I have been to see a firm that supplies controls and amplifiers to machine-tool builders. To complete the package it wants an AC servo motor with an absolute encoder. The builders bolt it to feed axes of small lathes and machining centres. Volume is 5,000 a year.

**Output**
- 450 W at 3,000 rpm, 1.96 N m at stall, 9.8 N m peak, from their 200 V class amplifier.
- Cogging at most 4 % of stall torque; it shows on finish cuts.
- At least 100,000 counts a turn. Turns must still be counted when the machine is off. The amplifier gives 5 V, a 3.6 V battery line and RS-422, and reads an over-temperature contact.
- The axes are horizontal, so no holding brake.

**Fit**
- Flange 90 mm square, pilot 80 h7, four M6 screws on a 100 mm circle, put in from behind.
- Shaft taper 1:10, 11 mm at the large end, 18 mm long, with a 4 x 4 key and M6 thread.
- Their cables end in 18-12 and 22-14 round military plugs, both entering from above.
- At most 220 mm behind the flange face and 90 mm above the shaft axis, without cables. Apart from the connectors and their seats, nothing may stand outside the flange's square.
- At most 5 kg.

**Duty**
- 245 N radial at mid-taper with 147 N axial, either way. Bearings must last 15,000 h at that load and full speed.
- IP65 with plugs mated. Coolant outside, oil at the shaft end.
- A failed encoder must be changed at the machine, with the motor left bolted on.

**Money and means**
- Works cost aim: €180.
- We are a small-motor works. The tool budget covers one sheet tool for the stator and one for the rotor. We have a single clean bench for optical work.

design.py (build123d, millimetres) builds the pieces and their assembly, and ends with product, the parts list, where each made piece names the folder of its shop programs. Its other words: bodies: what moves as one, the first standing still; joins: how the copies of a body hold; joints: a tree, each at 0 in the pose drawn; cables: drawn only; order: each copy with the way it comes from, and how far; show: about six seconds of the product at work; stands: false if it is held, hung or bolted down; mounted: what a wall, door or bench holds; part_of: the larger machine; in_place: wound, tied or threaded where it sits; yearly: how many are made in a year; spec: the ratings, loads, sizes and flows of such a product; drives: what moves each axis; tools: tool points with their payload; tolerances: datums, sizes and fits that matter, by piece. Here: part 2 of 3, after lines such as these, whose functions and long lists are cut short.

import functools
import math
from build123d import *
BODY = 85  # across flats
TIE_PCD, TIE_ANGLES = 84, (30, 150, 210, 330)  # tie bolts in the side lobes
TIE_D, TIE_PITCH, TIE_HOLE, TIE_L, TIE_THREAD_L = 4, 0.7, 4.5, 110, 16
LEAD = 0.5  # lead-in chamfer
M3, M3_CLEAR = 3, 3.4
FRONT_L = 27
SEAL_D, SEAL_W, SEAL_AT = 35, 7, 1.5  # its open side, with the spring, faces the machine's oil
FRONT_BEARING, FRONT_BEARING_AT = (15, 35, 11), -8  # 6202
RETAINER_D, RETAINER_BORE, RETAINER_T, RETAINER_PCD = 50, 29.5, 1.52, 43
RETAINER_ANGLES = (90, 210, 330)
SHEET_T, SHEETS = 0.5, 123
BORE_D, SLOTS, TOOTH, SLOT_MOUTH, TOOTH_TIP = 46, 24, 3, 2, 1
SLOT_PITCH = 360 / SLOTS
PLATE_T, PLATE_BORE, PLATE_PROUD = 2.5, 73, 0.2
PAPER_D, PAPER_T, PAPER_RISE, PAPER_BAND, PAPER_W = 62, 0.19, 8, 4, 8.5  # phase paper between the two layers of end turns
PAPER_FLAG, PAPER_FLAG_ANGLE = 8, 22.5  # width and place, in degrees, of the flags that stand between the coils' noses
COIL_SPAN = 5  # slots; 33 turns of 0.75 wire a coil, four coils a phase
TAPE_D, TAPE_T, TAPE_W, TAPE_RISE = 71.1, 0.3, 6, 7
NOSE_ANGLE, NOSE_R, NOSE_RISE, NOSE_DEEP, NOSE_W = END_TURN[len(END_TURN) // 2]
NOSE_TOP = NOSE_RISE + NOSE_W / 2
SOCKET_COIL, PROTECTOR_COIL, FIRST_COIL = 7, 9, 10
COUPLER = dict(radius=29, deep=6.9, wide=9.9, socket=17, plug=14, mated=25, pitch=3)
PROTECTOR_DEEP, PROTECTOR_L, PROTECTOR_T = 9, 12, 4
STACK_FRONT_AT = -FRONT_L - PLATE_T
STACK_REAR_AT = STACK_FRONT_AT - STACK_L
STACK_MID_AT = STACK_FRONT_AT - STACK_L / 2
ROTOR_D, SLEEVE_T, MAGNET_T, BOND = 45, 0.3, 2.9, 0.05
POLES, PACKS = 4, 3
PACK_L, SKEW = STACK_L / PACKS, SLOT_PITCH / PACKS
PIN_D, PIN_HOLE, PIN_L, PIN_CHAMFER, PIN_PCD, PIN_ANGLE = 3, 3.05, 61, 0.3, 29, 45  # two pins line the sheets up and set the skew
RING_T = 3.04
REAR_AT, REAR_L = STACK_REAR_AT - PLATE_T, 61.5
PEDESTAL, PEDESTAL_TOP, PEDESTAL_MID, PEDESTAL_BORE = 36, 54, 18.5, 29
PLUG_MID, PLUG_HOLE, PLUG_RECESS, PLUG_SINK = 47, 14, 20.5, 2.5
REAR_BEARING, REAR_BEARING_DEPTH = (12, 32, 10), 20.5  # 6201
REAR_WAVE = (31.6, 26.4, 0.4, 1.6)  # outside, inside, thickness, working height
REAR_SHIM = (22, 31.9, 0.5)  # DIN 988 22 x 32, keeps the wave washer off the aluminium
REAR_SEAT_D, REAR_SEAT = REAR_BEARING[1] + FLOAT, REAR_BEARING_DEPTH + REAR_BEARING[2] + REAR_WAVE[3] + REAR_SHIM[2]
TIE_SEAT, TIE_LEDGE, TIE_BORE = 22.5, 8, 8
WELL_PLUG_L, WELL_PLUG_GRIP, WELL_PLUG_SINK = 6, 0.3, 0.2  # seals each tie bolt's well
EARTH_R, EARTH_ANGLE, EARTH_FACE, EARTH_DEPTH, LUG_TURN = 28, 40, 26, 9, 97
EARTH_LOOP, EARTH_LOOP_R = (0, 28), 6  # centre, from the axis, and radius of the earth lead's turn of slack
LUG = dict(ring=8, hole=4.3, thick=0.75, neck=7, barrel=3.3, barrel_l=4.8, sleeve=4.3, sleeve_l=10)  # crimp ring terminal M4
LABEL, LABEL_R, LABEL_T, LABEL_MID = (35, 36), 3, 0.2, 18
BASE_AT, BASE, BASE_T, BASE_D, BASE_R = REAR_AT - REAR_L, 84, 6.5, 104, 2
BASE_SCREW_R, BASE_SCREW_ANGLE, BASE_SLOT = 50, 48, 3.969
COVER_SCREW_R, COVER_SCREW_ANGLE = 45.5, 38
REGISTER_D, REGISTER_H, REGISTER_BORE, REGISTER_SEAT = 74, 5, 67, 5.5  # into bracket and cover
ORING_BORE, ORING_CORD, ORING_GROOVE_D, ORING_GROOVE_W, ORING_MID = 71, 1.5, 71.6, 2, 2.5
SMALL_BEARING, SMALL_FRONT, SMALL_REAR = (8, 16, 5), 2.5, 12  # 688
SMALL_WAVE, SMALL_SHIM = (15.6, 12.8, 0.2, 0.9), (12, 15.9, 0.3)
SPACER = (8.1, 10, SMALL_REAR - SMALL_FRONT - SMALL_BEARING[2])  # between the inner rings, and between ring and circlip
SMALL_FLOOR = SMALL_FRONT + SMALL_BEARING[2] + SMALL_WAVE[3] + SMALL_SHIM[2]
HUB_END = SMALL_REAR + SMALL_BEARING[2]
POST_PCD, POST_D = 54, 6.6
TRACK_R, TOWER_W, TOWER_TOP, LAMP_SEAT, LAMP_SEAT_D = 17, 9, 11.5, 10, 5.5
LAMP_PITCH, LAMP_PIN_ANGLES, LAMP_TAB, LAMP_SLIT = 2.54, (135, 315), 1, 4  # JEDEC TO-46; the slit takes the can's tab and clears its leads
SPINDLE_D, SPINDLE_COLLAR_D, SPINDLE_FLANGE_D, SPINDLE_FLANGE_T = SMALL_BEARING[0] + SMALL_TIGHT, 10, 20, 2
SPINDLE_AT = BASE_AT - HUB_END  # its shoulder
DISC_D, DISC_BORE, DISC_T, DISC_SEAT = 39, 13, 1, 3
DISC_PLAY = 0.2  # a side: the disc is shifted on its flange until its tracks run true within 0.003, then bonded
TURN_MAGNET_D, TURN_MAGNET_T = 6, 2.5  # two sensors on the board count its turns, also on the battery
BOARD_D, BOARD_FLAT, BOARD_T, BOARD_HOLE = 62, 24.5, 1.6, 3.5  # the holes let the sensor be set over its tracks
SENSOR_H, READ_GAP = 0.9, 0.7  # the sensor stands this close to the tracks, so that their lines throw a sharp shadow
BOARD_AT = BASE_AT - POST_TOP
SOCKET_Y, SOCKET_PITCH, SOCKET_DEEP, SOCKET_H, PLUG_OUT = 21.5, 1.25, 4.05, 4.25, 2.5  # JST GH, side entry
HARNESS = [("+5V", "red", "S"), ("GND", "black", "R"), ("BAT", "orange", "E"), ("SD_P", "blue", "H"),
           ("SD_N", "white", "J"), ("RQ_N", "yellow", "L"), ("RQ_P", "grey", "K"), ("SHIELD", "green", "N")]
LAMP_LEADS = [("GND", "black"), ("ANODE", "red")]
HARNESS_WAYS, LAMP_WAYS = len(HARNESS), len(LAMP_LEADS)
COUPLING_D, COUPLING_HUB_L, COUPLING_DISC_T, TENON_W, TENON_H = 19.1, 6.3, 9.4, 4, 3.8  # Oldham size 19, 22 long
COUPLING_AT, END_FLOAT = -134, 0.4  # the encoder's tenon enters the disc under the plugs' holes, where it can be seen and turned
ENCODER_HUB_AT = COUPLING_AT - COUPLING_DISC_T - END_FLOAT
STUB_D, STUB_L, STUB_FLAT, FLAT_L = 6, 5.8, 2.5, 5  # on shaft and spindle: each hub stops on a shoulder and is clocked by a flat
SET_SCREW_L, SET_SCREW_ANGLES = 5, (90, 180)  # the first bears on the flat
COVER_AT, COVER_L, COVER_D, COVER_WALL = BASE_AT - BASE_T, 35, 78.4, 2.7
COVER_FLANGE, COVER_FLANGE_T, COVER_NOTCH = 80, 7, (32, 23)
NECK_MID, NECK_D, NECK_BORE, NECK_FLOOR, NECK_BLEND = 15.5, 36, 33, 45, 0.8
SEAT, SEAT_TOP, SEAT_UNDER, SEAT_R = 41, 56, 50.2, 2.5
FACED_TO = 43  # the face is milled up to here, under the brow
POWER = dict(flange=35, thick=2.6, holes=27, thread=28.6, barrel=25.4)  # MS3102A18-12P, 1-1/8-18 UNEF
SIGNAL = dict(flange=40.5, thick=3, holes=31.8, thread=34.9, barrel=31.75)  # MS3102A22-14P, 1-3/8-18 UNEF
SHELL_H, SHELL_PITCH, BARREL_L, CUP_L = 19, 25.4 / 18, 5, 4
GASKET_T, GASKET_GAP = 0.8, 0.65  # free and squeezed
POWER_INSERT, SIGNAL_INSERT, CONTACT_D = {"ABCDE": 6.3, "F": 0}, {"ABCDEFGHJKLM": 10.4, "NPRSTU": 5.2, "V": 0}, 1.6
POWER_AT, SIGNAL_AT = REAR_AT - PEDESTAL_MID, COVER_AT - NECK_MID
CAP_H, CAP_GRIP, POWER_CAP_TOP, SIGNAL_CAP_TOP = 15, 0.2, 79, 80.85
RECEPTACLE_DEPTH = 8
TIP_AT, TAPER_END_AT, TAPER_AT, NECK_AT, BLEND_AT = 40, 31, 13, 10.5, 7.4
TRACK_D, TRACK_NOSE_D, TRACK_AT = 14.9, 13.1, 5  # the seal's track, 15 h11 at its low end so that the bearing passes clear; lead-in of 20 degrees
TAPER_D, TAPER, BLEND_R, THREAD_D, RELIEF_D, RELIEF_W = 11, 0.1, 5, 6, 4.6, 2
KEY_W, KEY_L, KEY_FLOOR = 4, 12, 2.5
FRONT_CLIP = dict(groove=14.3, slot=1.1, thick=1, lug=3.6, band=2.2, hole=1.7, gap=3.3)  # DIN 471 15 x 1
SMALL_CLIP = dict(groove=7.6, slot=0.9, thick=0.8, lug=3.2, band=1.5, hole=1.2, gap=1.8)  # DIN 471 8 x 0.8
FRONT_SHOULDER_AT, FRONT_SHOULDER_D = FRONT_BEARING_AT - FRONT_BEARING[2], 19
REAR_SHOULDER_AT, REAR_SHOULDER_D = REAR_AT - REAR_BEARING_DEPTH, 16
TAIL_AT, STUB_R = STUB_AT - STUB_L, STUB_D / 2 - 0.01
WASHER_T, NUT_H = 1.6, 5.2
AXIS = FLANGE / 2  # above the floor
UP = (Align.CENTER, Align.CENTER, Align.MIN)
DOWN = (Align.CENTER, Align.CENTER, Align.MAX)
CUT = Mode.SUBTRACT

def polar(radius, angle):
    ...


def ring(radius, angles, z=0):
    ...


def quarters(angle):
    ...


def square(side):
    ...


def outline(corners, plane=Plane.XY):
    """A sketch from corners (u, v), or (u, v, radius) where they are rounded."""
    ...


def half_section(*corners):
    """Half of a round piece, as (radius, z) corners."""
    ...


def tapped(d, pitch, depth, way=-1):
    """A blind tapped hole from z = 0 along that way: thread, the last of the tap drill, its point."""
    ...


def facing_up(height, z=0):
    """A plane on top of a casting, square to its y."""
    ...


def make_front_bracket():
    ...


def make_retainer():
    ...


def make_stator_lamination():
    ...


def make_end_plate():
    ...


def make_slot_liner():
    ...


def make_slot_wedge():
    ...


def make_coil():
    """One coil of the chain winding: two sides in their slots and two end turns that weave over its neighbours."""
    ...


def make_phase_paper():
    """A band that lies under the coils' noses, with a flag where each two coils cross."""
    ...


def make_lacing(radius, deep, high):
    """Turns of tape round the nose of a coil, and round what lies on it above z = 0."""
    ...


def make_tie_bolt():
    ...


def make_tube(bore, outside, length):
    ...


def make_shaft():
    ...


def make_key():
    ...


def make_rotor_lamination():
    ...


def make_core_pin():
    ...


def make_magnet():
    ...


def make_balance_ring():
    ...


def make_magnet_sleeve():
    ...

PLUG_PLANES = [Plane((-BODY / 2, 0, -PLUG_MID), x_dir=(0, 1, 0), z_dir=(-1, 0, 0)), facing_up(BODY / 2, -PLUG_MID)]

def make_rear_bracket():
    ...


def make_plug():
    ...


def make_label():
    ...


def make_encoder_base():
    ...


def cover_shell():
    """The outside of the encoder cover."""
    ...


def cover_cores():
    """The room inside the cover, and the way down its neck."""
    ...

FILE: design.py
def make_encoder_cover():
    with BuildPart() as cover:
        add(cover_shell())
        for core in cover_cores():
            add(core, mode=CUT)
        with Locations((0, FACED_TO)):
            Box(BASE_D, BASE_D, 2, align=(Align.CENTER, Align.MAX, Align.MIN), mode=CUT)
        revolve(half_section((0, 0), (REGISTER_D / 2 + LEAD, 0), (REGISTER_D / 2, -0.87), (REGISTER_D / 2, -REGISTER_SEAT), (0, -REGISTER_SEAT)), Axis.Z, mode=CUT)
        with Locations(*ring(COVER_SCREW_R, quarters(COVER_SCREW_ANGLE))):
            Cylinder(M3_CLEAR / 2, COVER_FLANGE_T, align=DOWN, mode=CUT)
        with Locations(facing_up(SEAT_TOP, -NECK_MID)):
            Box(SEAT + 2, SEAT + 2, 2, align=UP, mode=CUT)
            with Locations(*square(SIGNAL["holes"])):
                add(tapped(M3, 0.5, RECEPTACLE_DEPTH), mode=CUT)
    return cover.part


SPINDLE_STUB = ENCODER_HUB_AT - COUPLING_HUB_L - SPINDLE_AT
SPINDLE_L = SPINDLE_STUB + STUB_L
SPINDLE_CLIP = HUB_END - SMALL_FRONT + SPACER[2]
SPINDLE_TAIL = DISC_SEAT + DISC_T + LEAD


def make_spindle():
    r, groove, pilot = SPINDLE_D / 2, SMALL_CLIP["groove"] / 2, DISC_BORE / 2 - DISC_PLAY
    clip, flange = SPINDLE_CLIP + SMALL_CLIP["slot"], SPINDLE_FLANGE_T - DISC_SEAT
    with BuildPart() as spindle:
        revolve(half_section((0, SPINDLE_L), (STUB_R - LEAD, SPINDLE_L), (STUB_R, SPINDLE_L - LEAD), (STUB_R, SPINDLE_STUB), (r - 0.3, SPINDLE_STUB),
                             (r, SPINDLE_STUB - LEAD), (r, clip), (groove, clip), (groove, SPINDLE_CLIP), (r, SPINDLE_CLIP), (r, 0),
                             (SPINDLE_COLLAR_D / 2, 0), (SPINDLE_COLLAR_D / 2, flange), (SPINDLE_FLANGE_D / 2, flange), (SPINDLE_FLANGE_D / 2, -DISC_SEAT),
                             (pilot, -DISC_SEAT), (pilot, 0.3 - SPINDLE_TAIL), (pilot - 0.3, -SPINDLE_TAIL), (0, -SPINDLE_TAIL)), Axis.Z)
        with Locations((0, 0, -SPINDLE_TAIL)):
            Cylinder(TURN_MAGNET_D / 2 + BOND, TURN_MAGNET_T, align=UP, mode=CUT)
        with Locations((0, STUB_FLAT, SPINDLE_L)):  # flat for the coupling
            Box(STUB_D, STUB_D, FLAT_L, align=(Align.CENTER, Align.MIN, Align.MAX), mode=CUT)
    return spindle.part


def make_encoder_board():
    with BuildPart() as board:
        with BuildSketch():
            Circle(BOARD_D / 2)
            Rectangle(BOARD_D + 2, 2 * BOARD_FLAT, mode=Mode.INTERSECT)
            with Locations(*ring(POST_PCD / 2, quarters(45))):
                Circle(BOARD_HOLE / 2, mode=CUT)
        extrude(amount=BOARD_T)
    return board.part


# ---------------------------------------------------------------- bought parts
def make_inner_ring(size):
    bore, outside, width = size
    with BuildPart() as bearing:
        add(make_tube(bore, bore + 0.32 * (outside - bore), width))
        with Locations((0, 0, width / 2)):
            Torus((bore + outside) / 4, 0.14 * (outside - bore) + 0.01, mode=CUT)
    return bearing.part


def make_outer_ring(size):
    """With its row of balls and its seals."""
    bore, outside, width = size
    inner, land, r = bore / 2 + 0.16 * (outside - bore) + 0.25, outside / 2 - 0.14 * (outside - bore), outside / 2
    with BuildPart() as bearing:
        revolve(half_section((inner, 0.3), (land, 0.3), (land, 0), (r - 0.3, 0), (r, 0.3), (r, width - 0.3), (r - 0.3, width), (land, width),
                             (land, width - 0.3), (inner, width - 0.3)), Axis.Z)
        with Locations((0, 0, width / 2)):
            Torus((bore + outside) / 4, 0.14 * (outside - bore))
    return bearing.part


def make_oil_seal():
    """Its closed back stands on z = 0."""
    r, R, w = TRACK_D / 2 - 0.15, SEAL_D / 2 + 0.1, SEAL_W  # lip and rim press
    with BuildPart() as seal:
        revolve(half_section((R - 0.5, 0), (R, 0.7), (R, w - 0.7), (R - 0.5, w), (R - 2, w), (R - 2.2, 2), (r + 2.4, 2), (r + 2.1, 3), (r + 2.1, 6.6),
                             (r + 1.4, 6.6), (r, 5), (r + 1.3, 1.4), (r + 1.3, 0)), Axis.Z)
        with Locations((0, 0, 5.3)):  # garter spring
            Torus(r + 2.5, 0.9)
    return seal.part


def make_well_plug():
    r = TIE_BORE / 2 + WELL_PLUG_GRIP
    with BuildPart() as plug:
        revolve(half_section((0, 0), (r, 0), (r, 2 - WELL_PLUG_L), (r - 0.8, -WELL_PLUG_L), (0, -WELL_PLUG_L)), Axis.Z)
        Cylinder(r - 2, WELL_PLUG_L - 2, align=DOWN, mode=CUT)
    return plug.part


def make_protector():
    with BuildPart() as protector:
        with Locations((NOSE_R, 0)):
            Box(PROTECTOR_DEEP, PROTECTOR_L, PROTECTOR_T, align=UP)
        fillet(protector.edges().filter_by(Axis.Y), 0.4)
    return protector.part


def coupler_nose(radius, deep, wide, socket, plug, mated, **_):
    """The part of the plug that enters the socket, with its key."""
    with BuildPart() as nose:
        with BuildSketch(Plane.XZ.offset(mated / 2 - socket)):
            with Locations((radius, wide / 2)):
                Rectangle(deep - 1.8, wide - 1.8)
                with Locations((1 - deep / 2, 2)):
                    Rectangle(1, 1.5)
        extrude(amount=socket + plug - mated)
    return nose.part


def make_winding_socket(radius, deep, wide, socket, mated, **_):
    """Lies along y on z = 0, open toward +y."""
    with BuildPart() as housing:
        with Locations((radius, (socket - mated) / 2)):
            Box(deep, socket, wide, align=UP)
        fillet(housing.edges().filter_by(Axis.Y), 0.4)
        add(coupler_nose(**COUPLER), mode=CUT)
    return housing.part


def make_winding_plug(radius, deep, wide, socket, mated, **_):
    with BuildPart() as housing:
        with Locations((radius, socket / 2, 0.3)):
            Box(deep, mated - socket, wide - 0.6, align=UP)
        add(coupler_nose(**COUPLER))
    return housing.part


def make_wave_washer(size):
    outside, inside, thick, high = size
    rise = (high - thick) / 2
    wave = lambda r: Edge.make_spline([(*polar(r, a), rise + rise * math.cos(math.radians(3 * a))) for a in range(0, 360, 10)], periodic=True)
    with BuildPart() as washer:
        extrude(Face.make_surface_from_curves(wave(inside / 2), wave(outside / 2)), amount=thick, dir=(0, 0, 1))
    return washer.part


def make_circlip(groove, slot, thick, lug, band, hole, gap):
    inner, across = groove / 2, gap / 2 + hole
    with BuildPart() as clip:
        with BuildSketch():
            with Locations((0, 0.2 * band)):
                Circle(inner + 0.8 * band)
            with Locations((-across, -0.6 * inner), (across, -0.6 * inner)):
                Rectangle(2 * hole, inner + lug, align=(Align.CENTER, Align.MAX))
            Circle(inner + lug, mode=Mode.INTERSECT)
            Circle(inner, mode=CUT)
            Rectangle(gap, inner + 2 * lug, align=(Align.CENTER, Align.MAX), mode=CUT)
            down = math.sqrt((inner + lug - hole) ** 2 - across**2)
            with Locations((-across, -down), (across, -down)):
                Circle(hole / 2, mode=CUT)
        extrude(amount=thick)
    return clip.part


def make_o_ring():
    with BuildPart() as o_ring:
        Torus((ORING_BORE + ORING_CORD) / 2, ORING_CORD / 2)
    return o_ring.part


def make_pan_screw(d, length, head_d, head_h, washers=()):
    """Cross recessed; washers: outside and thickness of each captive one, from the work up."""
    under = sum(t for _, t in washers)
    with BuildPart() as screw:
        revolve(half_section((0, under - length), (d / 2 - 0.35, under - length), (d / 2, under - length + 0.35), (d / 2, under), (head_d / 2, under),
                             (head_d / 2, under + head_h, 0.55 * head_h), (0, under + head_h)), Axis.Z)
        z = 0
        for outside, thick in washers:
            revolve(half_section((0, z), (outside / 2, z), (outside / 2, z + thick - 0.25), (outside / 2 - 0.5, z + thick), (0, z + thick)), Axis.Z)
            z += thick
        for plane in (Plane.XZ, Plane.YZ):
            cross = outline([(-0.55 * d, under + head_h), (-0.15 * d, under + 0.3 * head_h), (0.15 * d, under + 0.3 * head_h), (0.55 * d, under + head_h)], plane)
            extrude(cross, amount=0.12 * d, both=True, mode=CUT)
    return screw.part


def make_set_screw():
    with BuildPart() as screw:
        revolve(half_section((0, 0), (M3 / 2, 0), (M3 / 2, 0.35 - SET_SCREW_L), (M3 / 2 - 0.35, -SET_SCREW_L), (0, -SET_SCREW_L)), Axis.Z)
        with BuildSketch():
            RegularPolygon(0.75, 6, major_radius=False)
        extrude(amount=-1.6, mode=CUT)
    return screw.part


def make_nut():
    with BuildPart() as nut:
        with BuildSketch():
            RegularPolygon(5, 6, major_radius=False)
        extrude(amount=NUT_H)
        revolve(half_section((THREAD_D / 2, 0), (4.9, 0), (6, 0.7), (6, NUT_H - 0.7), (4.9, NUT_H), (THREAD_D / 2, NUT_H)), Axis.Z, mode=Mode.INTERSECT)
    return nut.part


def make_coupling_hub():
    with BuildPart() as hub:
        with BuildSketch():
            Circle(COUPLING_D / 2)
            Rectangle(COUPLING_D + 1, TENON_W, mode=Mode.INTERSECT)
        extrude(amount=-TENON_H)
        chamfer(hub.faces().sort_by(Axis.Z)[0].edges().filter_by(Axis.X), LEAD)
        Cylinder(COUPLING_D / 2, COUPLING_HUB_L, align=UP)
        Cylinder(STUB_D / 2, 3 * COUPLING_HUB_L, mode=CUT)
        with Locations(*set_screw_planes(0, 0)):
            Cylinder(M3 / 2, COUPLING_D, align=UP, mode=CUT)
    return hub.part


def set_screw_planes(*radii):
    return [Plane((*polar(r, a), COUPLING_HUB_L / 2), z_dir=(*polar(1, a), 0)) for r, a in zip(radii, SET_SCREW_ANGLES)]


def make_coupling_disc():
    """Its slots are sold 0.02 tight on the tenons, and drawn as they sit."""
    with BuildPart() as disc:
        Cylinder(COUPLING_D / 2, COUPLING_DISC_T, align=DOWN)
        Box(COUPLING_D + 1, TENON_W, 2 * TENON_H + 0.2, mode=CUT)
        with Locations((0, 0, -COUPLING_DISC_T)):
            Box(TENON_W, COUPLING_D + 1, 2 * TENON_H + 0.2, mode=CUT)
    return disc.part


def contacts(insert):
    """The place of each letter; the key lies on +x."""
    return {letter: polar(radius, -360 * (k + 0.5) / len(letters)) for letters, radius in insert.items() for k, letter in enumerate(letters)}


def make_receptacle(insert, flange, thick, holes, thread, barrel):
    """Box-mounting receptacle; its flange stands on z = 0."""
    r, top = thread / 2, thick + SHELL_H
    crests = [c for k in range(11) for z in [thick + 2 + k * SHELL_PITCH] for c in ((r - 0.7, z), (r, z + 0.45 * SHELL_PITCH), (r, z + 0.6 * SHELL_PITCH))]
    with BuildPart() as receptacle:
        with BuildSketch():
            RectangleRounded(flange, flange, 2.5)
            with Locations(*square(holes)):
                Circle(1.6, mode=CUT)
        extrude(amount=thick)
        revolve(half_section((0, -BARREL_L), (barrel / 2, -BARREL_L), (barrel / 2, thick), (r - 0.7, thick), *crests, (r - 0.7, top), (r - 2.2, top),
                             (r - 2.2, thick + 4), (0, thick + 4)), Axis.Z)
        with Locations((r - 2.2, 0, thick + 4)):  # polarising key
            Box(2.4, 2, SHELL_H - 5, align=UP)
        with Locations(*contacts(insert).values()):
            Cylinder(CONTACT_D / 2, thick + 14, align=UP)
            Cylinder(CONTACT_D / 2 + 0.5, BARREL_L + CUP_L, align=DOWN)  # solder cups
    return receptacle.part


def make_gasket(flange, holes, barrel, **_):
    with BuildPart() as gasket:
        with BuildSketch():
            RectangleRounded(flange, flange, 2.5)
            Circle(barrel / 2 + 0.5, mode=CUT)
            with Locations(*square(holes)):
                Circle(1.6, mode=CUT)
        extrude(amount=GASKET_T)
    return gasket.part


def make_cap(thread):
    """Shipping cap; its top lies on z = 0."""
    r = thread / 2
    with BuildPart() as cap:
        revolve(half_section((0, 0), (r + 2.9, 0, 0.4), (r + 2.9, -1.2), (r + 1.5, -1.2), (r + 1.4, -2.8), (r + 1, -2.8), (r + 0.7, -CAP_H), (r + 0.1, -CAP_H),
                             (r - CAP_GRIP, 1.5 - CAP_H), (r - CAP_GRIP, -1.2), (0, -1.2)), Axis.Z)
    return cap.part


def make_ring_terminal(ring, hole, thick, neck, barrel, barrel_l, **_):
    with BuildPart() as terminal:
        with BuildSketch():
            Circle(ring / 2)
            Rectangle(neck - 0.2, 0.85 * barrel, align=(Align.MIN, Align.CENTER))
            Circle(hole / 2, mode=CUT)
        extrude(amount=thick)
        with BuildSketch(Plane.YZ.offset(neck - 0.8)):
            with Locations((0, barrel / 2)):
                Circle(barrel / 2)
                Circle(barrel / 2 - thick, mode=CUT)
        extrude(amount=barrel_l)
    return terminal.part


def make_terminal_sleeve(neck, barrel, sleeve, sleeve_l, **_):
    with BuildPart() as tube:
        with BuildSketch(Plane.YZ.offset(neck)):
            with Locations((0, barrel / 2)):
                Circle(sleeve / 2)
                Circle(barrel / 2 + 0.03, mode=CUT)
        extrude(amount=sleeve_l)
    return tube.part


def make_turn_magnet():
    with BuildPart() as magnet:
        Cylinder(TURN_MAGNET_D / 2, TURN_MAGNET_T, align=UP)
    return magnet.part


def make_lamp():
    """Infrared emitter in a TO-46 can with a lens; its flange stands on z = 0, with the tab toward -y, beside the anode."""
    with BuildPart() as lamp:
        revolve(half_section((0, 0), (2.7, 0), (2.7, 0.4), (2.35, 0.4), (2.35, 5), (1.9, 5), (1.9, 6.8, 1.7), (0, 6.8)), Axis.Z)
        Box(LAMP_TAB, 2.7 + LAMP_TAB, 0.4, align=(Align.CENTER, Align.MAX, Align.MIN))
        with Locations(*ring(LAMP_PITCH / 2, LAMP_PIN_ANGLES)):
            Cylinder(0.22, 2.2, align=DOWN)
    return lamp.part


def make_sensor():
    """Phased-array photo sensor, 5 x 5, with its reticle."""
    with BuildPart() as sensor:
        Box(5, 5, 0.5, align=UP)
        Box(3.6, 4.2, SENSOR_H, align=UP)
    return sensor.part


def make_socket(ways):
    """Side-entry header, open toward +y, with a key in its roof."""
    wide = (ways - 1) * SOCKET_PITCH + 4.5
    with BuildPart() as socket:
        Box(wide, SOCKET_DEEP, SOCKET_H, align=UP)
        with Locations((0, 1, 0.7)):
            Box(wide - 2, SOCKET_DEEP, 2.6, align=UP, mode=CUT)
            Box(1, SOCKET_DEEP, 3.1, align=UP, mode=CUT)
    return socket.part


def make_wire_plug(ways):
    wide = (ways - 1) * SOCKET_PITCH + 2.5
    long = SOCKET_DEEP - 1 + PLUG_OUT
    with BuildPart() as plug:
        with Locations((0, 1 + (long - SOCKET_DEEP) / 2, 0.7)):
            Box(wide, long, 2.6, align=UP)
            Box(0.9, long, 3, align=UP)
    return plug.part


# ---------------------------------------------------------------- places
def at(x, turn=0):
    """On the shaft's axis, z toward the shaft's end."""
    return Location(Plane((x, 0, AXIS), x_dir=(0, 1, 0), z_dir=(1, 0, 0))) * Rot(Z=turn)


def back(x, turn=0):
    """On the shaft's axis, z toward the encoder."""
    return at(x, turn) * Rot(Y=180)


def round_about(x, radius, angles):
    """Screws that go in from behind."""
    return [at(x) * Pos(*polar(radius, a)) * Rot(Y=180) for a in angles]


def on_top(x, height):
    return Location((x, 0, AXIS + height))


def on_nose(k):
    """On the rear nose of that coil, counted from 0: x outward, z toward the encoder."""
    return back(STACK_REAR_AT - NOSE_TOP, NOSE_ANGLE + 2 * SLOT_PITCH * k + 180)


def rotor_sheet(k):
    """The front pack goes on its pins a quarter turn round, the rear pack turned over."""
    x, pack = STACK_FRONT_AT - k * SHEET_T, k * PACKS // SHEETS
    return (at(x - SHEET_T, -90), at(x - SHEET_T, SKEW), back(x, 2 * SKEW))[pack]


SEMS = ((6.5, 0.5), (5.5, 0.8))  # plain and spring washer
SPRUNG, EARTH_SPRUNG = ((5.5, 1),), ((7, 1.2),)
BASE_SCREW_L, COVER_SCREW_L, SPRUNG_L, EARTH_SCREW_L = 12, 14, 10, 8
COIL_ANGLES = [2 * SLOT_PITCH * k for k in range(SLOTS // 2)]
MOTOR_HUB, ENCODER_HUB = at(COUPLING_AT), back(ENCODER_HUB_AT, 90)
EARTH = at(REAR_AT - EARTH_FACE) * Pos(*polar(EARTH_R, EARTH_ANGLE)) * Rot(Z=EARTH_ANGLE + LUG_TURN)
WINDING_SOCKET, PROTECTOR = on_nose(SOCKET_COIL), on_nose(PROTECTOR_COIL)
BOARD_TOP = back(BOARD_AT - BOARD_T)
HARNESS_SOCKET, LAMP_SOCKET = BOARD_TOP * Pos(0, SOCKET_Y), BOARD_TOP * Rot(Z=180) * Pos(0, SOCKET_Y)
LAMP = back(BASE_AT - LAMP_SEAT) * Pos(0, -TRACK_R)
POWER_FACE, SIGNAL_FACE = on_top(POWER_AT, PEDESTAL_TOP + GASKET_GAP), on_top(SIGNAL_AT, SEAT_TOP + GASKET_GAP)

if __name__ == "__main__":
    stator_lamination, rotor_lamination = make_stator_lamination(), make_rotor_lamination()
    end_plate, liner, wedge, coil = make_end_plate(), make_slot_liner(), make_slot_wedge(), make_coil()
    tape, magnet, balance_ring = make_tube(TAPE_D, TAPE_D + 2 * TAPE_T, TAPE_W), make_magnet(), make_balance_ring()
    paper, pin, well_plug, spacer = make_phase_paper(), make_core_pin(), make_well_plug(), make_tube(*SPACER)
    tie_bolt, set_screw, hub, plug, o_ring = make_tie_bolt(), make_set_screw(), make_coupling_hub(), make_plug(), make_o_ring()
    small_inner, small_outer = make_inner_ring(SMALL_BEARING), make_outer_ring(SMALL_BEARING)
    base_screw, cover_screw = (make_pan_screw(M3, length, 5.5, 2.1, SEMS) for length in (BASE_SCREW_L, COVER_SCREW_L))
    sprung_screw = make_pan_screw(M3, SPRUNG_L, 5.5, 2.1, SPRUNG)
    assembly = Compound(children=[
        at(0) * make_front_bracket(),  # Front bracket-1
        at(FRONT_SHOULDER_AT) * make_outer_ring(FRONT_BEARING),  # Front bearing outer ring-1
        at(FRONT_SHOULDER_AT) * make_inner_ring(FRONT_BEARING),  # Front bearing inner ring-1
        back(FRONT_SHOULDER_AT) * make_retainer(),  # Bearing retainer-1
        *[p * sprung_screw for p in round_about(FRONT_SHOULDER_AT - RETAINER_T, RETAINER_PCD / 2, RETAINER_ANGLES)],  # Retainer screw
        at(SEAL_AT - SEAL_W) * make_oil_seal(),  # Oil seal-1
        at(-FRONT_L - PLATE_T) * end_plate,  # End plate-1
        back(STACK_REAR_AT) * end_plate,  # End plate-2
        *[at(STACK_FRONT_AT - (k + 1) * SHEET_T) * stator_lamination for k in range(SHEETS)],  # Stator lamination
        *[at(STACK_MID_AT, k * SLOT_PITCH) * liner for k in range(SLOTS)],  # Slot liner
        *[at(STACK_MID_AT, k * SLOT_PITCH) * wedge for k in range(SLOTS)],  # Slot wedge
        *[at(STACK_MID_AT, a) * coil for a in COIL_ANGLES],  # Coil
        at(STACK_FRONT_AT + PAPER_RISE, PAPER_FLAG_ANGLE - SLOT_PITCH) * paper,  # Phase paper-1
        back(STACK_REAR_AT - PAPER_RISE, PAPER_FLAG_ANGLE - SLOT_PITCH) * paper,  # Phase paper-2
        PROTECTOR * make_protector(),  # Thermal protector-1
        PROTECTOR * make_lacing(NOSE_R, PROTECTOR_DEEP, PROTECTOR_T),  # Protector lacing-1
        WINDING_SOCKET * make_winding_socket(**COUPLER),  # Winding socket-1
        WINDING_SOCKET * make_lacing(COUPLER["radius"], COUPLER["deep"], COUPLER["wide"]),  # Socket lacing-1
        WINDING_SOCKET * make_winding_plug(**COUPLER),  # Winding plug-1
        at(STACK_FRONT_AT + TAPE_RISE) * tape,  # Binding tape-1
        back(STACK_REAR_AT - TAPE_RISE) * tape,  # Binding tape-2
        at(0) * make_shaft(),  # Shaft-1
        at(STACK_FRONT_AT) * balance_ring,  # Balance ring-1
        back(STACK_REAR_AT) * balance_ring,  # Balance ring-2
        *[rotor_sheet(k) * rotor_lamination for k in range(SHEETS)],  # Rotor lamination
        *[at(STACK_MID_AT, PIN_ANGLE + SKEW + a) * Pos(PIN_PCD / 2, 0) * pin for a in (0, 180)],  # Core pin
        *[at(STACK_FRONT_AT - (k + 0.5) * PACK_L, a) * magnet for k in range(PACKS) for a in quarters(SKEW * k)],  # Magnet
        at(STACK_REAR_AT - RING_T) * make_magnet_sleeve(),  # Magnet sleeve-1
        at(FRONT_BEARING_AT) * make_circlip(**FRONT_CLIP),  # Shaft circlip-1
        on_top(TAPER_END_AT, KEY_FLOOR) * make_key(),  # Key-1
        at(TAPER_END_AT) * make_tube(6.4, 12, WASHER_T),  # Shaft washer-1
        at(TAPER_END_AT + WASHER_T, 15) * make_nut(),  # Shaft nut-1
        back(REAR_SHOULDER_AT) * make_inner_ring(REAR_BEARING),  # Rear bearing inner ring-1
        back(REAR_SHOULDER_AT) * make_outer_ring(REAR_BEARING),  # Rear bearing outer ring-1
        at(REAR_AT - REAR_SEAT + REAR_SHIM[2]) * make_wave_washer(REAR_WAVE),  # Rear wave washer-1
        at(REAR_AT - REAR_SEAT) * make_tube(*REAR_SHIM),  # Rear shim-1
        at(REAR_AT) * make_rear_bracket(),  # Rear bracket-1
        *[p * tie_bolt for p in round_about(REAR_AT - TIE_SEAT, TIE_PCD / 2, TIE_ANGLES)],  # Tie bolt
        *[p * well_plug for p in round_about(BASE_AT + WELL_PLUG_SINK, TIE_PCD / 2, TIE_ANGLES)],  # Well plug
        EARTH * make_ring_terminal(**LUG),  # Earth ring terminal-1
        EARTH * make_terminal_sleeve(**LUG),  # Earth terminal sleeve-1
        EARTH * Pos(Z=LUG["thick"]) * make_pan_screw(4, EARTH_SCREW_L, 7, 2.6, EARTH_SPRUNG),  # Earth screw-1
        *[at(REAR_AT) * Location(p.offset(-PLUG_SINK)) * plug for p in PLUG_PLANES],  # Plug
        Location((REAR_AT - LABEL_MID, -BODY / 2, AXIS), (90, 0, 0)) * make_label(),  # Rating label-1
        on_top(POWER_AT, PEDESTAL_TOP) * make_gasket(**POWER),  # Power gasket-1
        POWER_FACE * make_receptacle(POWER_INSERT, **POWER),  # Power receptacle-1
        *[POWER_FACE * Pos(*p, POWER["thick"]) * sprung_screw for p in square(POWER["holes"])],  # Power receptacle screw
        on_top(POWER_AT, POWER_CAP_TOP) * make_cap(POWER["thread"]),  # Power cap-1
        *[p * hub for p in (MOTOR_HUB, ENCODER_HUB)],  # Coupling hub
        at(COUPLING_AT) * make_coupling_disc(),  # Coupling disc-1
        *[h * Location(p) * set_screw for h in (MOTOR_HUB, ENCODER_HUB) for p in set_screw_planes(STUB_FLAT + SET_SCREW_L, STUB_R + SET_SCREW_L)],  # Set screw
        at(BASE_AT) * make_encoder_base(),  # Encoder base-1
        *[at(x) * o_ring for x in (BASE_AT + ORING_MID, COVER_AT - ORING_MID)],  # O-ring
        *[p * base_screw for p in round_about(COVER_AT, BASE_SCREW_R, quarters(BASE_SCREW_ANGLE))],  # Base screw
        *[back(BASE_AT - d) * small_outer for d in (SMALL_FRONT, SMALL_REAR)],  # Encoder bearing outer ring
        *[back(BASE_AT - d) * small_inner for d in (SMALL_FRONT, SMALL_REAR)],  # Encoder bearing inner ring
        back(BASE_AT - SMALL_FRONT - SMALL_BEARING[2]) * make_wave_washer(SMALL_WAVE),  # Encoder wave washer-1
        at(BASE_AT - SMALL_FLOOR) * make_tube(*SMALL_SHIM),  # Encoder shim-1
        at(SPINDLE_AT, 90) * make_spindle(),  # Encoder spindle-1
        *[at(BASE_AT - d) * spacer for d in (SMALL_REAR, SMALL_FRONT)],  # Spindle spacer
        at(SPINDLE_AT + SPINDLE_CLIP) * make_circlip(**SMALL_CLIP),  # Spindle circlip-1
        back(SPINDLE_AT - DISC_SEAT) * make_tube(DISC_BORE, DISC_D, DISC_T),  # Code disc-1
        at(SPINDLE_AT - SPINDLE_TAIL) * make_turn_magnet(),  # Turn magnet-1
        LAMP * make_lamp(),  # Infrared emitter-1
        back(BOARD_AT) * make_encoder_board(),  # Encoder board-1
        at(BOARD_AT) * Pos(0, -TRACK_R) * make_sensor(),  # Photo sensor-1
        HARNESS_SOCKET * make_socket(HARNESS_WAYS),  # Harness socket-1
        HARNESS_SOCKET * make_wire_plug(HARNESS_WAYS),  # Harness plug-1
        LAMP_SOCKET * make_socket(LAMP_WAYS),  # Emitter socket-1
        LAMP_SOCKET * make_wire_plug(LAMP_WAYS),  # Emitter plug-1
        *[p * sprung_screw for p in round_about(BOARD_AT - BOARD_T, POST_PCD / 2, quarters(45))],  # Board screw
        at(COVER_AT) * make_encoder_cover(),  # Encoder cover-1
        *[p * cover_screw for p in round_about(COVER_AT - COVER_FLANGE_T, COVER_SCREW_R, quarters(COVER_SCREW_ANGLE))],  # Cover screw

        on_top(SIGNAL_AT, SEAT_TOP) * make_gasket(**SIGNAL),  # Signal gasket-1
        SIGNAL_FACE * make_receptacle(SIGNAL_INSERT, **SIGNAL),  # Signal receptacle-1
        *[SIGNAL_FACE * Pos(*p, SIGNAL["thick"]) * sprung_screw for p in square(SIGNAL["holes"])],  # Signal receptacle screw
        on_top(SIGNAL_AT, SIGNAL_CAP_TOP) * make_cap(SIGNAL["thread"]),  # Signal cap-1
    ])


# ---------------------------------------------------------------- wiring
def wire(d, finish, *stops):
    return {"d": d, "finish": finish, "through": [["stator", [round(v, 2) for v in spot], [round(v, 3) for v in way]] for spot, way in stops]}


def round_spot(x, radius, angle):
    y, z = polar(radius, angle)
    return x, y, AXIS + z


def spot_on(place, *point):
    return tuple((place * Pos(*point)).position)


def way_on(place, *way):
    return tuple((place * Pos(*way)).position - place.position)


def round_stop(rise, radius, angle, way=1):
    """A stop of a lead that runs round the axis, that far behind the stack."""
    return round_spot(STACK_REAR_AT - rise, radius, angle), (0, *polar(1, angle + 90 * way))


def nose_angle(k):
    return NOSE_ANGLE + 2 * SLOT_PITCH * k


def link(first, last, lane):
    """A sleeved wire from one coil to another, varnished to the inside of the rear end turns."""
    (rise, beyond), inside, run = LINK_LANES[lane], 25.9, 15
    a, b = nose_angle(first) + beyond + 2, nose_angle(last) + beyond - 2
    count = round((b - a - run) / 35)
    between = [a + run / 2 + (b - a - run) * k / max(count, 1) for k in range(count + 1)] if count else [(a + b) / 2]
    return wire(1.2, "#d8cfa8 rubber", round_stop(rise, inside + 0.4, a), *[round_stop(rise, inside, t) for t in between], round_stop(rise, inside + 0.4, b))


def coupler_way(end, row, column):
    """Where a wire meets the winding's plug (end 1) or socket (end -1); row 1 is the outer one."""
    point = COUPLER["radius"] + row * COUPLER["pitch"] / 2, end * COUPLER["mated"] / 2, COUPLER["wide"] / 2 + (column - 1) * COUPLER["pitch"]
    return spot_on(WINDING_SOCKET, *point), way_on(WINDING_SOCKET, 0, -1, 0)


def power_cup(letter):
    return spot_on(POWER_FACE, *contacts(POWER_INSERT)[letter], -BARREL_L - CUP_L)


def pigtail(d, colour, letter, row, column):
    """From the power receptacle round the guard to the plug; its sweep lets the bracket be held 45 back for plugging."""
    rise, radius, cup = NOSE_TOP + 2.5 + column * COUPLER["pitch"], 32.5 + row * 1.5, power_cup(letter)
    first = math.degrees(math.acos((cup[1] - 11 - 1.5 * (1 - row)) / radius))
    return wire(d, f"{colour} rubber", (cup, (0.03 * (STACK_REAR_AT - rise - cup[0]), 0, -1)),
                *[round_stop(rise, radius, a) for a in (first + 4, 150, 180, nose_angle(SOCKET_COIL) - 42)], coupler_way(1, row, column))


def phase_lead(colour, k):
    """From the socket, over the protector, to the first coil of that phase."""
    rise, last = NOSE_TOP + PROTECTOR_T + 1.4 + 2 * k, nose_angle(FIRST_COIL + k)
    over = [nose_angle(PROTECTOR_COIL) - 11, nose_angle(PROTECTOR_COIL) + 8, *([last - 40] if k else [])]
    return wire(1.8, f"{colour} rubber", coupler_way(-1, 1, k), *[round_stop(rise, 33.5, a) for a in over], round_stop(NOSE_TOP + 0.6, NOSE_R, last + 4))


def protector_lead(colour, k):
    end = spot_on(PROTECTOR, NOSE_R - 3 + 2 * k, PROTECTOR_L / 2, PROTECTOR_T / 2), way_on(PROTECTOR, 0, -1, 0)
    return wire(1.2, f"{colour} rubber", coupler_way(-1, -1, k), end)


def earth_lead():
    """With a turn of slack under the pedestal: if the receptacle is pulled off, this lead is the last to go taut."""
    start, cup = spot_on(EARTH, LUG["neck"] + LUG["sleeve_l"], 0, LUG["barrel"] / 2), power_cup("D")
    angles, (y, z) = quarters(90), EARTH_LOOP
    step = (cup[0] - start[0]) / (len(angles) - 1)
    turn = [((start[0] + k * step, y + u, AXIS + z + v), (0, *polar(1, a + 90))) for k, a in enumerate(angles) for u, v in [polar(EARTH_LOOP_R, a)]]
    return wire(1.8, "green rubber", (start, way_on(EARTH, 1, 0, 0)), *turn, (cup, RISE))


def plug_way(socket, ways, number):
    """Way 1 lies toward the header's +x, as its pad does."""
    return spot_on(socket, ((ways + 1) / 2 - number) * SOCKET_PITCH, SOCKET_DEEP / 2 + PLUG_OUT, 2)


def lamp_lead(number, colour):
    start, end = spot_on(LAMP, *polar(LAMP_PITCH / 2, LAMP_PIN_ANGLES[number - 1]), -1.9), plug_way(LAMP_SOCKET, LAMP_WAYS, number)
    (x0, y, _), low = start, AXIS - BOARD_D / 2 - 1
    return wire(0.7, f"{colour} rubber", (start, FALL), ((x0, y, low + 5), FALL), ((x0 - 5, y, low), (-1, 0, 0)), ((end[0] + 4.5, y, low), (-1, 0, 0)), (end, RISE))


def harness_wire(number, colour, letter):
    """Down behind the board and up again: the loop lets the cover be held aside to plug it in."""
    bend = 3
    x, y, z = start = plug_way(HARNESS_SOCKET, HARNESS_WAYS, number)
    end = spot_on(SIGNAL_FACE, *contacts(SIGNAL_INSERT)[letter], -BARREL_L - CUP_L)
    low, far = AXIS - 12, COVER_AT - COVER_L + COVER_WALL + 1.7
    half_way = (x - 3.5 + HARNESS_LANES[number - 1] + 0.25 * (end[0] - SIGNAL_AT), (2 * y + end[1]) / 3, z + 10)
    return wire(0.9, f"{colour} rubber", (start, RISE), ((x - bend, y, z + bend), (-1, 0, 0)), ((x - 2 * bend, y, z), FALL), ((far + 2 * bend, y, low), FALL),
                ((far + bend, y, low - bend), (-1, 0, 0)), ((far, y, low), RISE), ((far, y, z - 1), RISE),
                (half_way, tuple((Vector(end) - Vector(far, y, z - 1) + Vector(6, 0, 0)).normalized())), (end, RISE))


RISE, FALL = (0, 0, 1), (0, 0, -1)
LINK_LANES = [(13.4, 11), (11.9, 15), (10.4, 20.5), (8.9, 25.5)]  # height above the stack, and how far past its nose a coil is met there
HARNESS_LANES = (2, 0, -2, 0, -2, -2, -2, 2)  # along x, so that the wires pass each other in the neck
PHASES = [("red", "A"), ("white", "B"), ("black", "C")]
PROTECTOR_LEADS = [("blue", "E"), ("yellow", "F")]
# Supplies and signals, all from the servo amplifier in the machine's cabinet, which also holds the fuses and the overload trip:
#   U, V, W   200 V class inverter, 2.8 A continuous, 14 A peak: power receptacle A, B, C, 0.75 mm2 leads, winding plug and socket, coils 11, 12 and 1.
#             Each phase is four coils in series, neighbouring coils are joined in opposite senses, and coils 8, 9 and 10 end in the star point.
#             132 turns and 1.2 ohms a phase; 0.7 N m an ampere and 126 V at 3000 rpm when warm
#   earth     power receptacle D, 0.75 mm2 lead, ring terminal under its own screw on a bare spot face in the rear bracket;
#             the tie bolts clamp stack and front bracket to it on bare turned faces
#   thermal   24 V, 10 mA: power receptacle E and F, winding plug and socket, protector on coil 10; it opens at 130 C and the amplifier trips
#   +5 V      0.15 A: signal receptacle S and R, ways 1 and 2 of J1 on the encoder board; feeds sensor, emitter (by J2) and, at 3.3 V, controller and line driver;
#             dividers bring the sensor's twelve outputs down to the controller's range
#   battery   3.6 V, 0.1 mA: E, way 3; the controller and the two turn sensors count on while the 5 V are off
#   SD, RQ    RS-422 position and request pairs: H and J, ways 4 and 5; L and K, ways 6 and 7; each pair has a TVS array at J1. Shield: N, way 8
# There is no brake or fan. The machine's stop circuit cuts the inverter and shorts the phases.
cables = [
    *[pigtail(1.8, colour, letter, 1, k) for k, (colour, letter) in enumerate(PHASES)],
    *[pigtail(1.2, colour, letter, -1, k) for k, (colour, letter) in enumerate(PROTECTOR_LEADS)],
    earth_lead(),
    *[phase_lead(colour, k) for k, (colour, _) in enumerate(PHASES)],
    *[protector_lead(colour, k) for k, (colour, _) in enumerate(PROTECTOR_LEADS)],
    *[link(FIRST_COIL + k, FIRST_COIL + k + 3, k % 3) for k in range(9)],
    *[link(FIRST_COIL + k, FIRST_COIL + k + 1, 3) for k in (9, 10)],
    *[harness_wire(number, colour, letter) for number, (_, colour, letter) in enumerate(HARNESS, 1)],
    *[lamp_lead(number, colour) for number, (_, colour) in enumerate(LAMP_LEADS, 1)],
]


# ---------------------------------------------------------------- product
def copies(name, count, first=1):
    return [f"{name}-{k}" for k in range(first, first + count)]


def put(names, way, travel):
    return {"put": [names] if isinstance(names, str) else names, "from": way, "travel": travel}


def made(folder, material, finish, **more):
    return {"folder": folder, "material": material, "finish": finish, **more}


def bought(name, material, finish, grams, **more):
    return {"bought": name, "material": material, "finish": finish, "grams": grams, **more}


def shank(d, pitch, length):
    return [{"male": True, "d": d, "pitch": pitch, "from": [0, 0, 0], "to": [0, 0, -length]}]


def sems(length):
    return bought(f"pan head screw M3x{length} with captive spring and plain washer", "steel", "#c9b57a zinc steel", 1.2, threads=shank(M3, 0.5, length - sum(t for _, t in SEMS)))


FRONT, BEHIND, ABOVE, NEAR = [1, 0, 0], [-1, 0, 0], [0, 0, 1], [0, -1, 0]
PAINT, ENCODER_PAINT = "#182833 paint", "#111a22 paint"
STATOR_SHEETS, ROTOR_SHEETS = copies("Stator lamination", SHEETS), copies("Rotor lamination", SHEETS)
STACK = ["End plate-1", *STATOR_SHEETS, "End plate-2"]
MAGNETS = copies("Magnet", POLES * PACKS)
LINERS, WEDGES, COILS = copies("Slot liner", SLOTS), copies("Slot wedge", SLOTS), copies("Coil", SLOTS // 2)
SPRUNG_SCREW = dict(name="pan head screw M3x10 with captive spring washer", material="steel", grams=0.9, threads=shank(M3, 0.5, SPRUNG_L - 1))
HUB_THREADS = [{"male": False, "d": M3, "pitch": 0.5, "from": [*polar(COUPLING_D / 2, a), COUPLING_HUB_L / 2], "to": [*polar(STUB_D / 2, a), COUPLING_HUB_L / 2]} for a in SET_SCREW_ANGLES]
LACING = bought("glass lacing tape 3 x 0.3, class F", "fabric", "#efe9d2 plastic", 0.1)

product = {
    "name": "AC servo motor, 450 W, with absolute encoder",
    "yearly": 5000,
    "pieces": {
        "Front bracket": made("front_bracket", "aluminium A380", PAINT),
        "Rear bracket": made("rear_bracket", "aluminium A380", PAINT),
        "Stator lamination": made("stator_lamination", "electrical steel M400-50A", PAINT),
        "End plate": made("end_plate", "mild steel S235", PAINT),
        "Tie bolt": made("tie_bolt", "bolt steel 23MnB4", "blackened steel",
                         threads=[{"male": True, "d": TIE_D, "pitch": TIE_PITCH, "from": [0, 0, -TIE_L], "to": [0, 0, TIE_THREAD_L - TIE_L]}]),
        "Slot liner": made("slot_liner", "PET", "#efe9d2 plastic", flexible=True),
        "Slot wedge": made("slot_wedge", "PET", "#efe9d2 plastic", flexible=True),
        "Phase paper": made("phase_paper", "PET", "#efe9d2 plastic", flexible=True),
        "Shaft": made("shaft", "steel C45", "bright steel"),
        "Rotor lamination": made("rotor_lamination", "electrical steel M400-50A", "steel"),
        "Core pin": made("core_pin", "mild steel S235", "bright steel"),
        "Balance ring": made("balance_ring", "aluminium 5052-H32", "aluminium"),
        "Magnet sleeve": made("magnet_sleeve", "stainless steel 304", "stainless steel"),
        "Bearing retainer": made("bearing_retainer", "steel DC01", "zinc steel"),
        "Plug": made("plug", "rubber NBR", "#182833 rubber"),
        "Rating label": made("rating_label", "PET", "#d4561e plastic"),
        "Encoder base": made("encoder_base", "aluminium A380", PAINT),
        "Encoder cover": made("encoder_cover", "aluminium A380", ENCODER_PAINT),
        "Encoder spindle": made("encoder_spindle", "stainless steel 303", "stainless steel"),
        "Encoder board": made("encoder_board", "FR4", "green"),
        # The wire is bought and wound here; a coil is drawn solid
        "Coil": bought("enamelled copper winding wire 0.75 mm, class F, 33 turns", "copper", "copper", 33),
        "Binding tape": bought("glass binding tape 6 x 0.3, class F", "fabric", "#efe9d2 plastic", 0.6),
        "Protector lacing": LACING,
        "Socket lacing": LACING,
        "Thermal protector": bought("bimetal winding protector in an insulating cap, 130 C, opens when hot, 250 V 2.5 A", "PET", "white plastic", 1.5),
        "Winding socket": bought("keyed wire socket, 6 ways, pitch 3, 600 V, 15 A, 150 C", "PBT-GF30 V0", "black plastic", 1.5),
        "Winding plug": bought("keyed wire plug, 6 ways, pitch 3, 600 V, 15 A, 150 C", "PBT-GF30 V0", "black plastic", 1.2),
        "Magnet": bought("sintered NdFeB arc magnet N38SH, R22.1 x 2.9 x 20, nickel plated", "steel", "nickel", 12.5),
        "Front bearing outer ring": {"bought": "BEARING 6202"},
        "Front bearing inner ring": {"bought": "BEARING 6202"},
        "Rear bearing outer ring": {"bought": "BEARING 6201"},
        "Rear bearing inner ring": {"bought": "BEARING 6201"},
        "Encoder bearing outer ring": {"bought": "BEARING 688"},
        "Encoder bearing inner ring": {"bought": "BEARING 688"},
        "Oil seal": bought("rotary shaft seal 15 x 35 x 7, type A, nbr", "rubber", "black rubber", 9),  # its lip is greased when fitted
        "Well plug": bought("rubber sealing plug for a bore of 8, 6 long, nbr", "rubber", "black rubber", 0.3),
        "O-ring": {"bought": "ORING 71x1.5"},
        "Rear wave washer": bought("wave spring washer for bearing 6201, 31.6 x 26.4 x 0.4, 50 N", "spring steel", "bright steel", 0.74, flexible=True),
        "Encoder wave washer": bought("wave spring washer for bearing 625, 15.6 x 12.8 x 0.2, 20 N", "spring steel", "bright steel", 0.1, flexible=True),
        "Rear shim": bought("shim ring DIN 988 22 x 32 x 0.5", "steel", "bright steel", 1.6),
        "Encoder shim": bought("bearing shim 12 x 16 x 0.3", "steel", "bright steel", 0.2),
        "Spindle spacer": bought("bearing spacer 8 x 10 x 4.5, faces ground", "steel", "bright steel", 0.95),
        "Shaft circlip": bought("shaft circlip DIN 471 15 x 1, groove 14.3 x 1.1", "spring steel", "blackened spring steel", 0.72),
        "Spindle circlip": bought("shaft circlip DIN 471 8 x 0.8, groove 7.6 x 0.9", "spring steel", "blackened spring steel", 0.2),
        "Key": bought("parallel key 4 x 4 x 12, one round end, steel C45", "steel", "bright steel", 1.4),
        "Shaft washer": {"bought": "ISO7089 M6"},
        "Shaft nut": bought("all-metal prevailing torque nut M6, 10 across flats", "steel", "zinc steel", 2.4,
                            threads=[{"male": False, "d": THREAD_D, "pitch": 1, "from": [0, 0, 0], "to": [0, 0, NUT_H]}]),
        "Retainer screw": bought(finish="zinc steel", **SPRUNG_SCREW),
        "Board screw": bought(finish="zinc steel", **SPRUNG_SCREW),
        "Earth screw": bought(f"pan head screw M4x{EARTH_SCREW_L} with captive spring washer", "steel", "zinc steel", 1.7, threads=shank(4, 0.7, EARTH_SCREW_L - EARTH_SPRUNG[0][1])),
        "Set screw": {"bought": "ISO4026 M3x5"},  # set with thread locker
        "Base screw": sems(BASE_SCREW_L),
        "Cover screw": sems(COVER_SCREW_L),
        "Power receptacle screw": bought(finish="blackened steel", **SPRUNG_SCREW),
        "Signal receptacle screw": bought(finish="nickel", **SPRUNG_SCREW),
        "Earth ring terminal": bought("crimp ring terminal M4, red, 0.5-1.5 mm2", "copper, tinned", "tin", 0.56),
        "Earth terminal sleeve": bought("crimp ring terminal M4, red, 0.5-1.5 mm2", "pvc", "red plastic", 0.08),
        # A receptacle's shell, insulator and contacts are drawn as one
        "Power receptacle": bought("box receptacle MS3102A18-12P, 6 pins, 500 V, 13 A lasting, 22 A peak", "aluminium", ENCODER_PAINT, 30),
        "Signal receptacle": bought("box receptacle MS3102A22-14P, 19 pins, 13 A", "aluminium", ENCODER_PAINT, 45),
        "Power gasket": bought("flange gasket 0.8 for shell 18 receptacles, nbr", "rubber", "black rubber", 0.5),
        "Signal gasket": bought("flange gasket 0.8 for shell 22 receptacles, nbr", "rubber", "black rubber", 0.8),
        "Power cap": bought("shipping cap for 1-1/8-18 threads", "LDPE", "#b8101f plastic", 2.2, flexible=True),
        "Signal cap": bought("shipping cap for 1-3/8-18 threads", "LDPE", "#b8101f plastic", 3, flexible=True),
        "Coupling hub": bought("Oldham coupling hub 19, bore 6", "aluminium", "aluminium", 4.9, threads=HUB_THREADS),
        "Coupling disc": bought("Oldham coupling disc 19, without backlash, 130 C", "PEEK", "#b9a98c plastic", 2.7),
        "Code disc": bought("glass code disc 39 x 13 x 1, 1024 lines with nonius tracks", "glass", "clear", 2.7),
        "Turn magnet": bought("NdFeB disc magnet 6 x 2.5, N35H, magnetised across", "steel", "nickel", 0.53),
        "Infrared emitter": bought("infrared LED 850 nm with lens, TO-46, 20 mA", "steel", "gold", 0.3),
        "Photo sensor": bought("nonius photo sensor iC-PN3924, 5 V", "plastic", "black plastic", 0.1),
        "Harness socket": bought("board header JST SM08B-GHS-TB", "PA6", "white plastic", 0.3),
        "Harness plug": bought("wire plug JST GHR-08V-S", "PA6", "white plastic", 0.2),
        "Emitter socket": bought("board header JST SM02B-GHS-TB", "PA6", "white plastic", 0.1),
        "Emitter plug": bought("wire plug JST GHR-02V-S", "PA6", "white plastic", 0.1),
    },
    "bodies": {
        "stator": ["Front bracket-1"],
        "rotor": ["Shaft-1", *ROTOR_SHEETS, *copies("Core pin", 2), *MAGNETS, "Magnet sleeve-1", *copies("Balance ring", 2), "Front bearing inner ring-1", "Rear bearing inner ring-1",
                  "Shaft circlip-1", "Key-1", "Shaft washer-1", "Shaft nut-1", *copies("Coupling hub", 2), "Coupling disc-1", *copies("Set screw", 4),
                  "Encoder spindle-1", *copies("Encoder bearing inner ring", 2), *copies("Spindle spacer", 2), "Spindle circlip-1", "Code disc-1", "Turn magnet-1"],
    },
    "joins": [
        *[[a, b, "weld"] for a, b in zip(STACK, STACK[1:])],  # TIG beads along the grooves, on a mandrel; both spigots and faces are turned afterwards
        # The impregnating varnish bonds liners, coils, wedges, phase papers and tapes, and each liner to every sheet; one is named
        *[[liner, STATOR_SHEETS[0], "glue"] for liner in LINERS],
        *[[coil, pieces[(2 * k + side) % SLOTS], "glue"] for k, coil in enumerate(COILS) for side in (0, COIL_SPAN) for pieces in (LINERS, WEDGES)],
        *[[tape, COILS[0], "tie"] for tape in copies("Binding tape", 2)],
        *[[paper, COILS[0], "glue"] for paper in copies("Phase paper", 2)],
        *[["Protector lacing-1", piece, "tie"] for piece in (COILS[PROTECTOR_COIL], "Thermal protector-1")],
        *[["Socket lacing-1", piece, "tie"] for piece in (COILS[SOCKET_COIL], "Winding socket-1")],
        *[[piece, "Shaft-1", "press"] for piece in (*ROTOR_SHEETS, *copies("Balance ring", 2), "Front bearing inner ring-1", "Rear bearing inner ring-1")],
        *[[magnet, ROTOR_SHEETS[k // POLES * SHEETS // PACKS + 20], "glue"] for k, magnet in enumerate(MAGNETS)],  # to the whole pack
        *[["Magnet sleeve-1", piece, "glue"] for piece in (*copies("Balance ring", 2), *MAGNETS)],
        ["Key-1", "Shaft-1", "press"],  # between the flanks of its keyway, not all round
        ["Oil seal-1", "Front bracket-1", "press"],
        ["Shaft circlip-1", "Shaft-1", "snap"],
        ["Spindle circlip-1", "Encoder spindle-1", "snap"],
        *[[plug, "Rear bracket-1", "press"] for plug in (*copies("Plug", 2), *copies("Well plug", 4))],
        ["Rating label-1", "Rear bracket-1", "glue"],
        ["Power cap-1", "Power receptacle-1", "press"],
        ["Signal cap-1", "Signal receptacle-1", "press"],
        ["Encoder bearing outer ring-2", "Encoder base-1", "glue"],  # cures under the preload, with the front bearing in its seat
        *[[inner, "Encoder spindle-1", "press"] for inner in copies("Encoder bearing inner ring", 2)],
        *[[piece, "Encoder spindle-1", "glue"] for piece in ("Code disc-1", "Turn magnet-1")],
        ["Infrared emitter-1", "Encoder base-1", "glue"],
        *[[part, "Encoder board-1", "solder"] for part in ("Photo sensor-1", "Harness socket-1", "Emitter socket-1")],
        # The wire plugs latch in their headers; the latches are not drawn
        ["Winding plug-1", "Winding socket-1", "press"],
        ["Harness plug-1", "Harness socket-1", "press"],
        ["Emitter plug-1", "Emitter socket-1", "press"],
    ],
    "joints": [{"name": "shaft", "type": "hinge", "on": "stator", "moves": "rotor", "at": [0, 0, AXIS], "axis": FRONT}],
    "drives": [{"joint": "shaft", "by": ["Stator lamination-62", "Magnet sleeve-1"], "rated": 1.96, "peak": 9.8, "speed": 18000, "brake": False}],
    "tools": [{"on": "Shaft-1", "at": [(TAPER_AT + TAPER_END_AT) / 2, 0, AXIS], "payload_kg": 25}],  # the radial load that the shaft is rated for
    "cables": cables,
    "order": [
        {"group": "stator", "steps": [
            {"put": [STACK[0]]},
            *[put(sheet, BEHIND, 10) for sheet in STACK[1:]],
            put(LINERS, BEHIND, 75),
            *[{"put": [coil], "in_place": "wound"} for coil in COILS],
            put(WEDGES, BEHIND, 90),
            {"put": copies("Phase paper", 2), "in_place": "threaded"},
            {"put": copies("Binding tape", 2), "in_place": "wound"},
            put(["Thermal protector-1", "Winding socket-1"], BEHIND, 15),
            {"put": ["Protector lacing-1", "Socket lacing-1"], "in_place": "tied"}]},
        {"group": "core", "steps": [  # the sheets are stacked to height on their pins, and pressed on the shaft as one
            {"put": [ROTOR_SHEETS[0]]},
            put(copies("Core pin", 2), BEHIND, 10),
            *[put(sheet, BEHIND, 65) for sheet in ROTOR_SHEETS[1:]]]},
        {"group": "rotor", "steps": [
            {"put": ["Shaft-1"]},
            put("Balance ring-1", BEHIND, 125),
            put("@core", BEHIND, 125),
            *[put(MAGNETS[POLES * pack + k], [0, *polar(1, 45 + 90 * k + SKEW * pack)], 25) for pack in range(PACKS) for k in range(POLES)],
            put("Balance ring-2", BEHIND, 60),
            put("Magnet sleeve-1", BEHIND, 125),
            put(["Rear bearing inner ring-1", "Rear bearing outer ring-1"], BEHIND, 35)]},
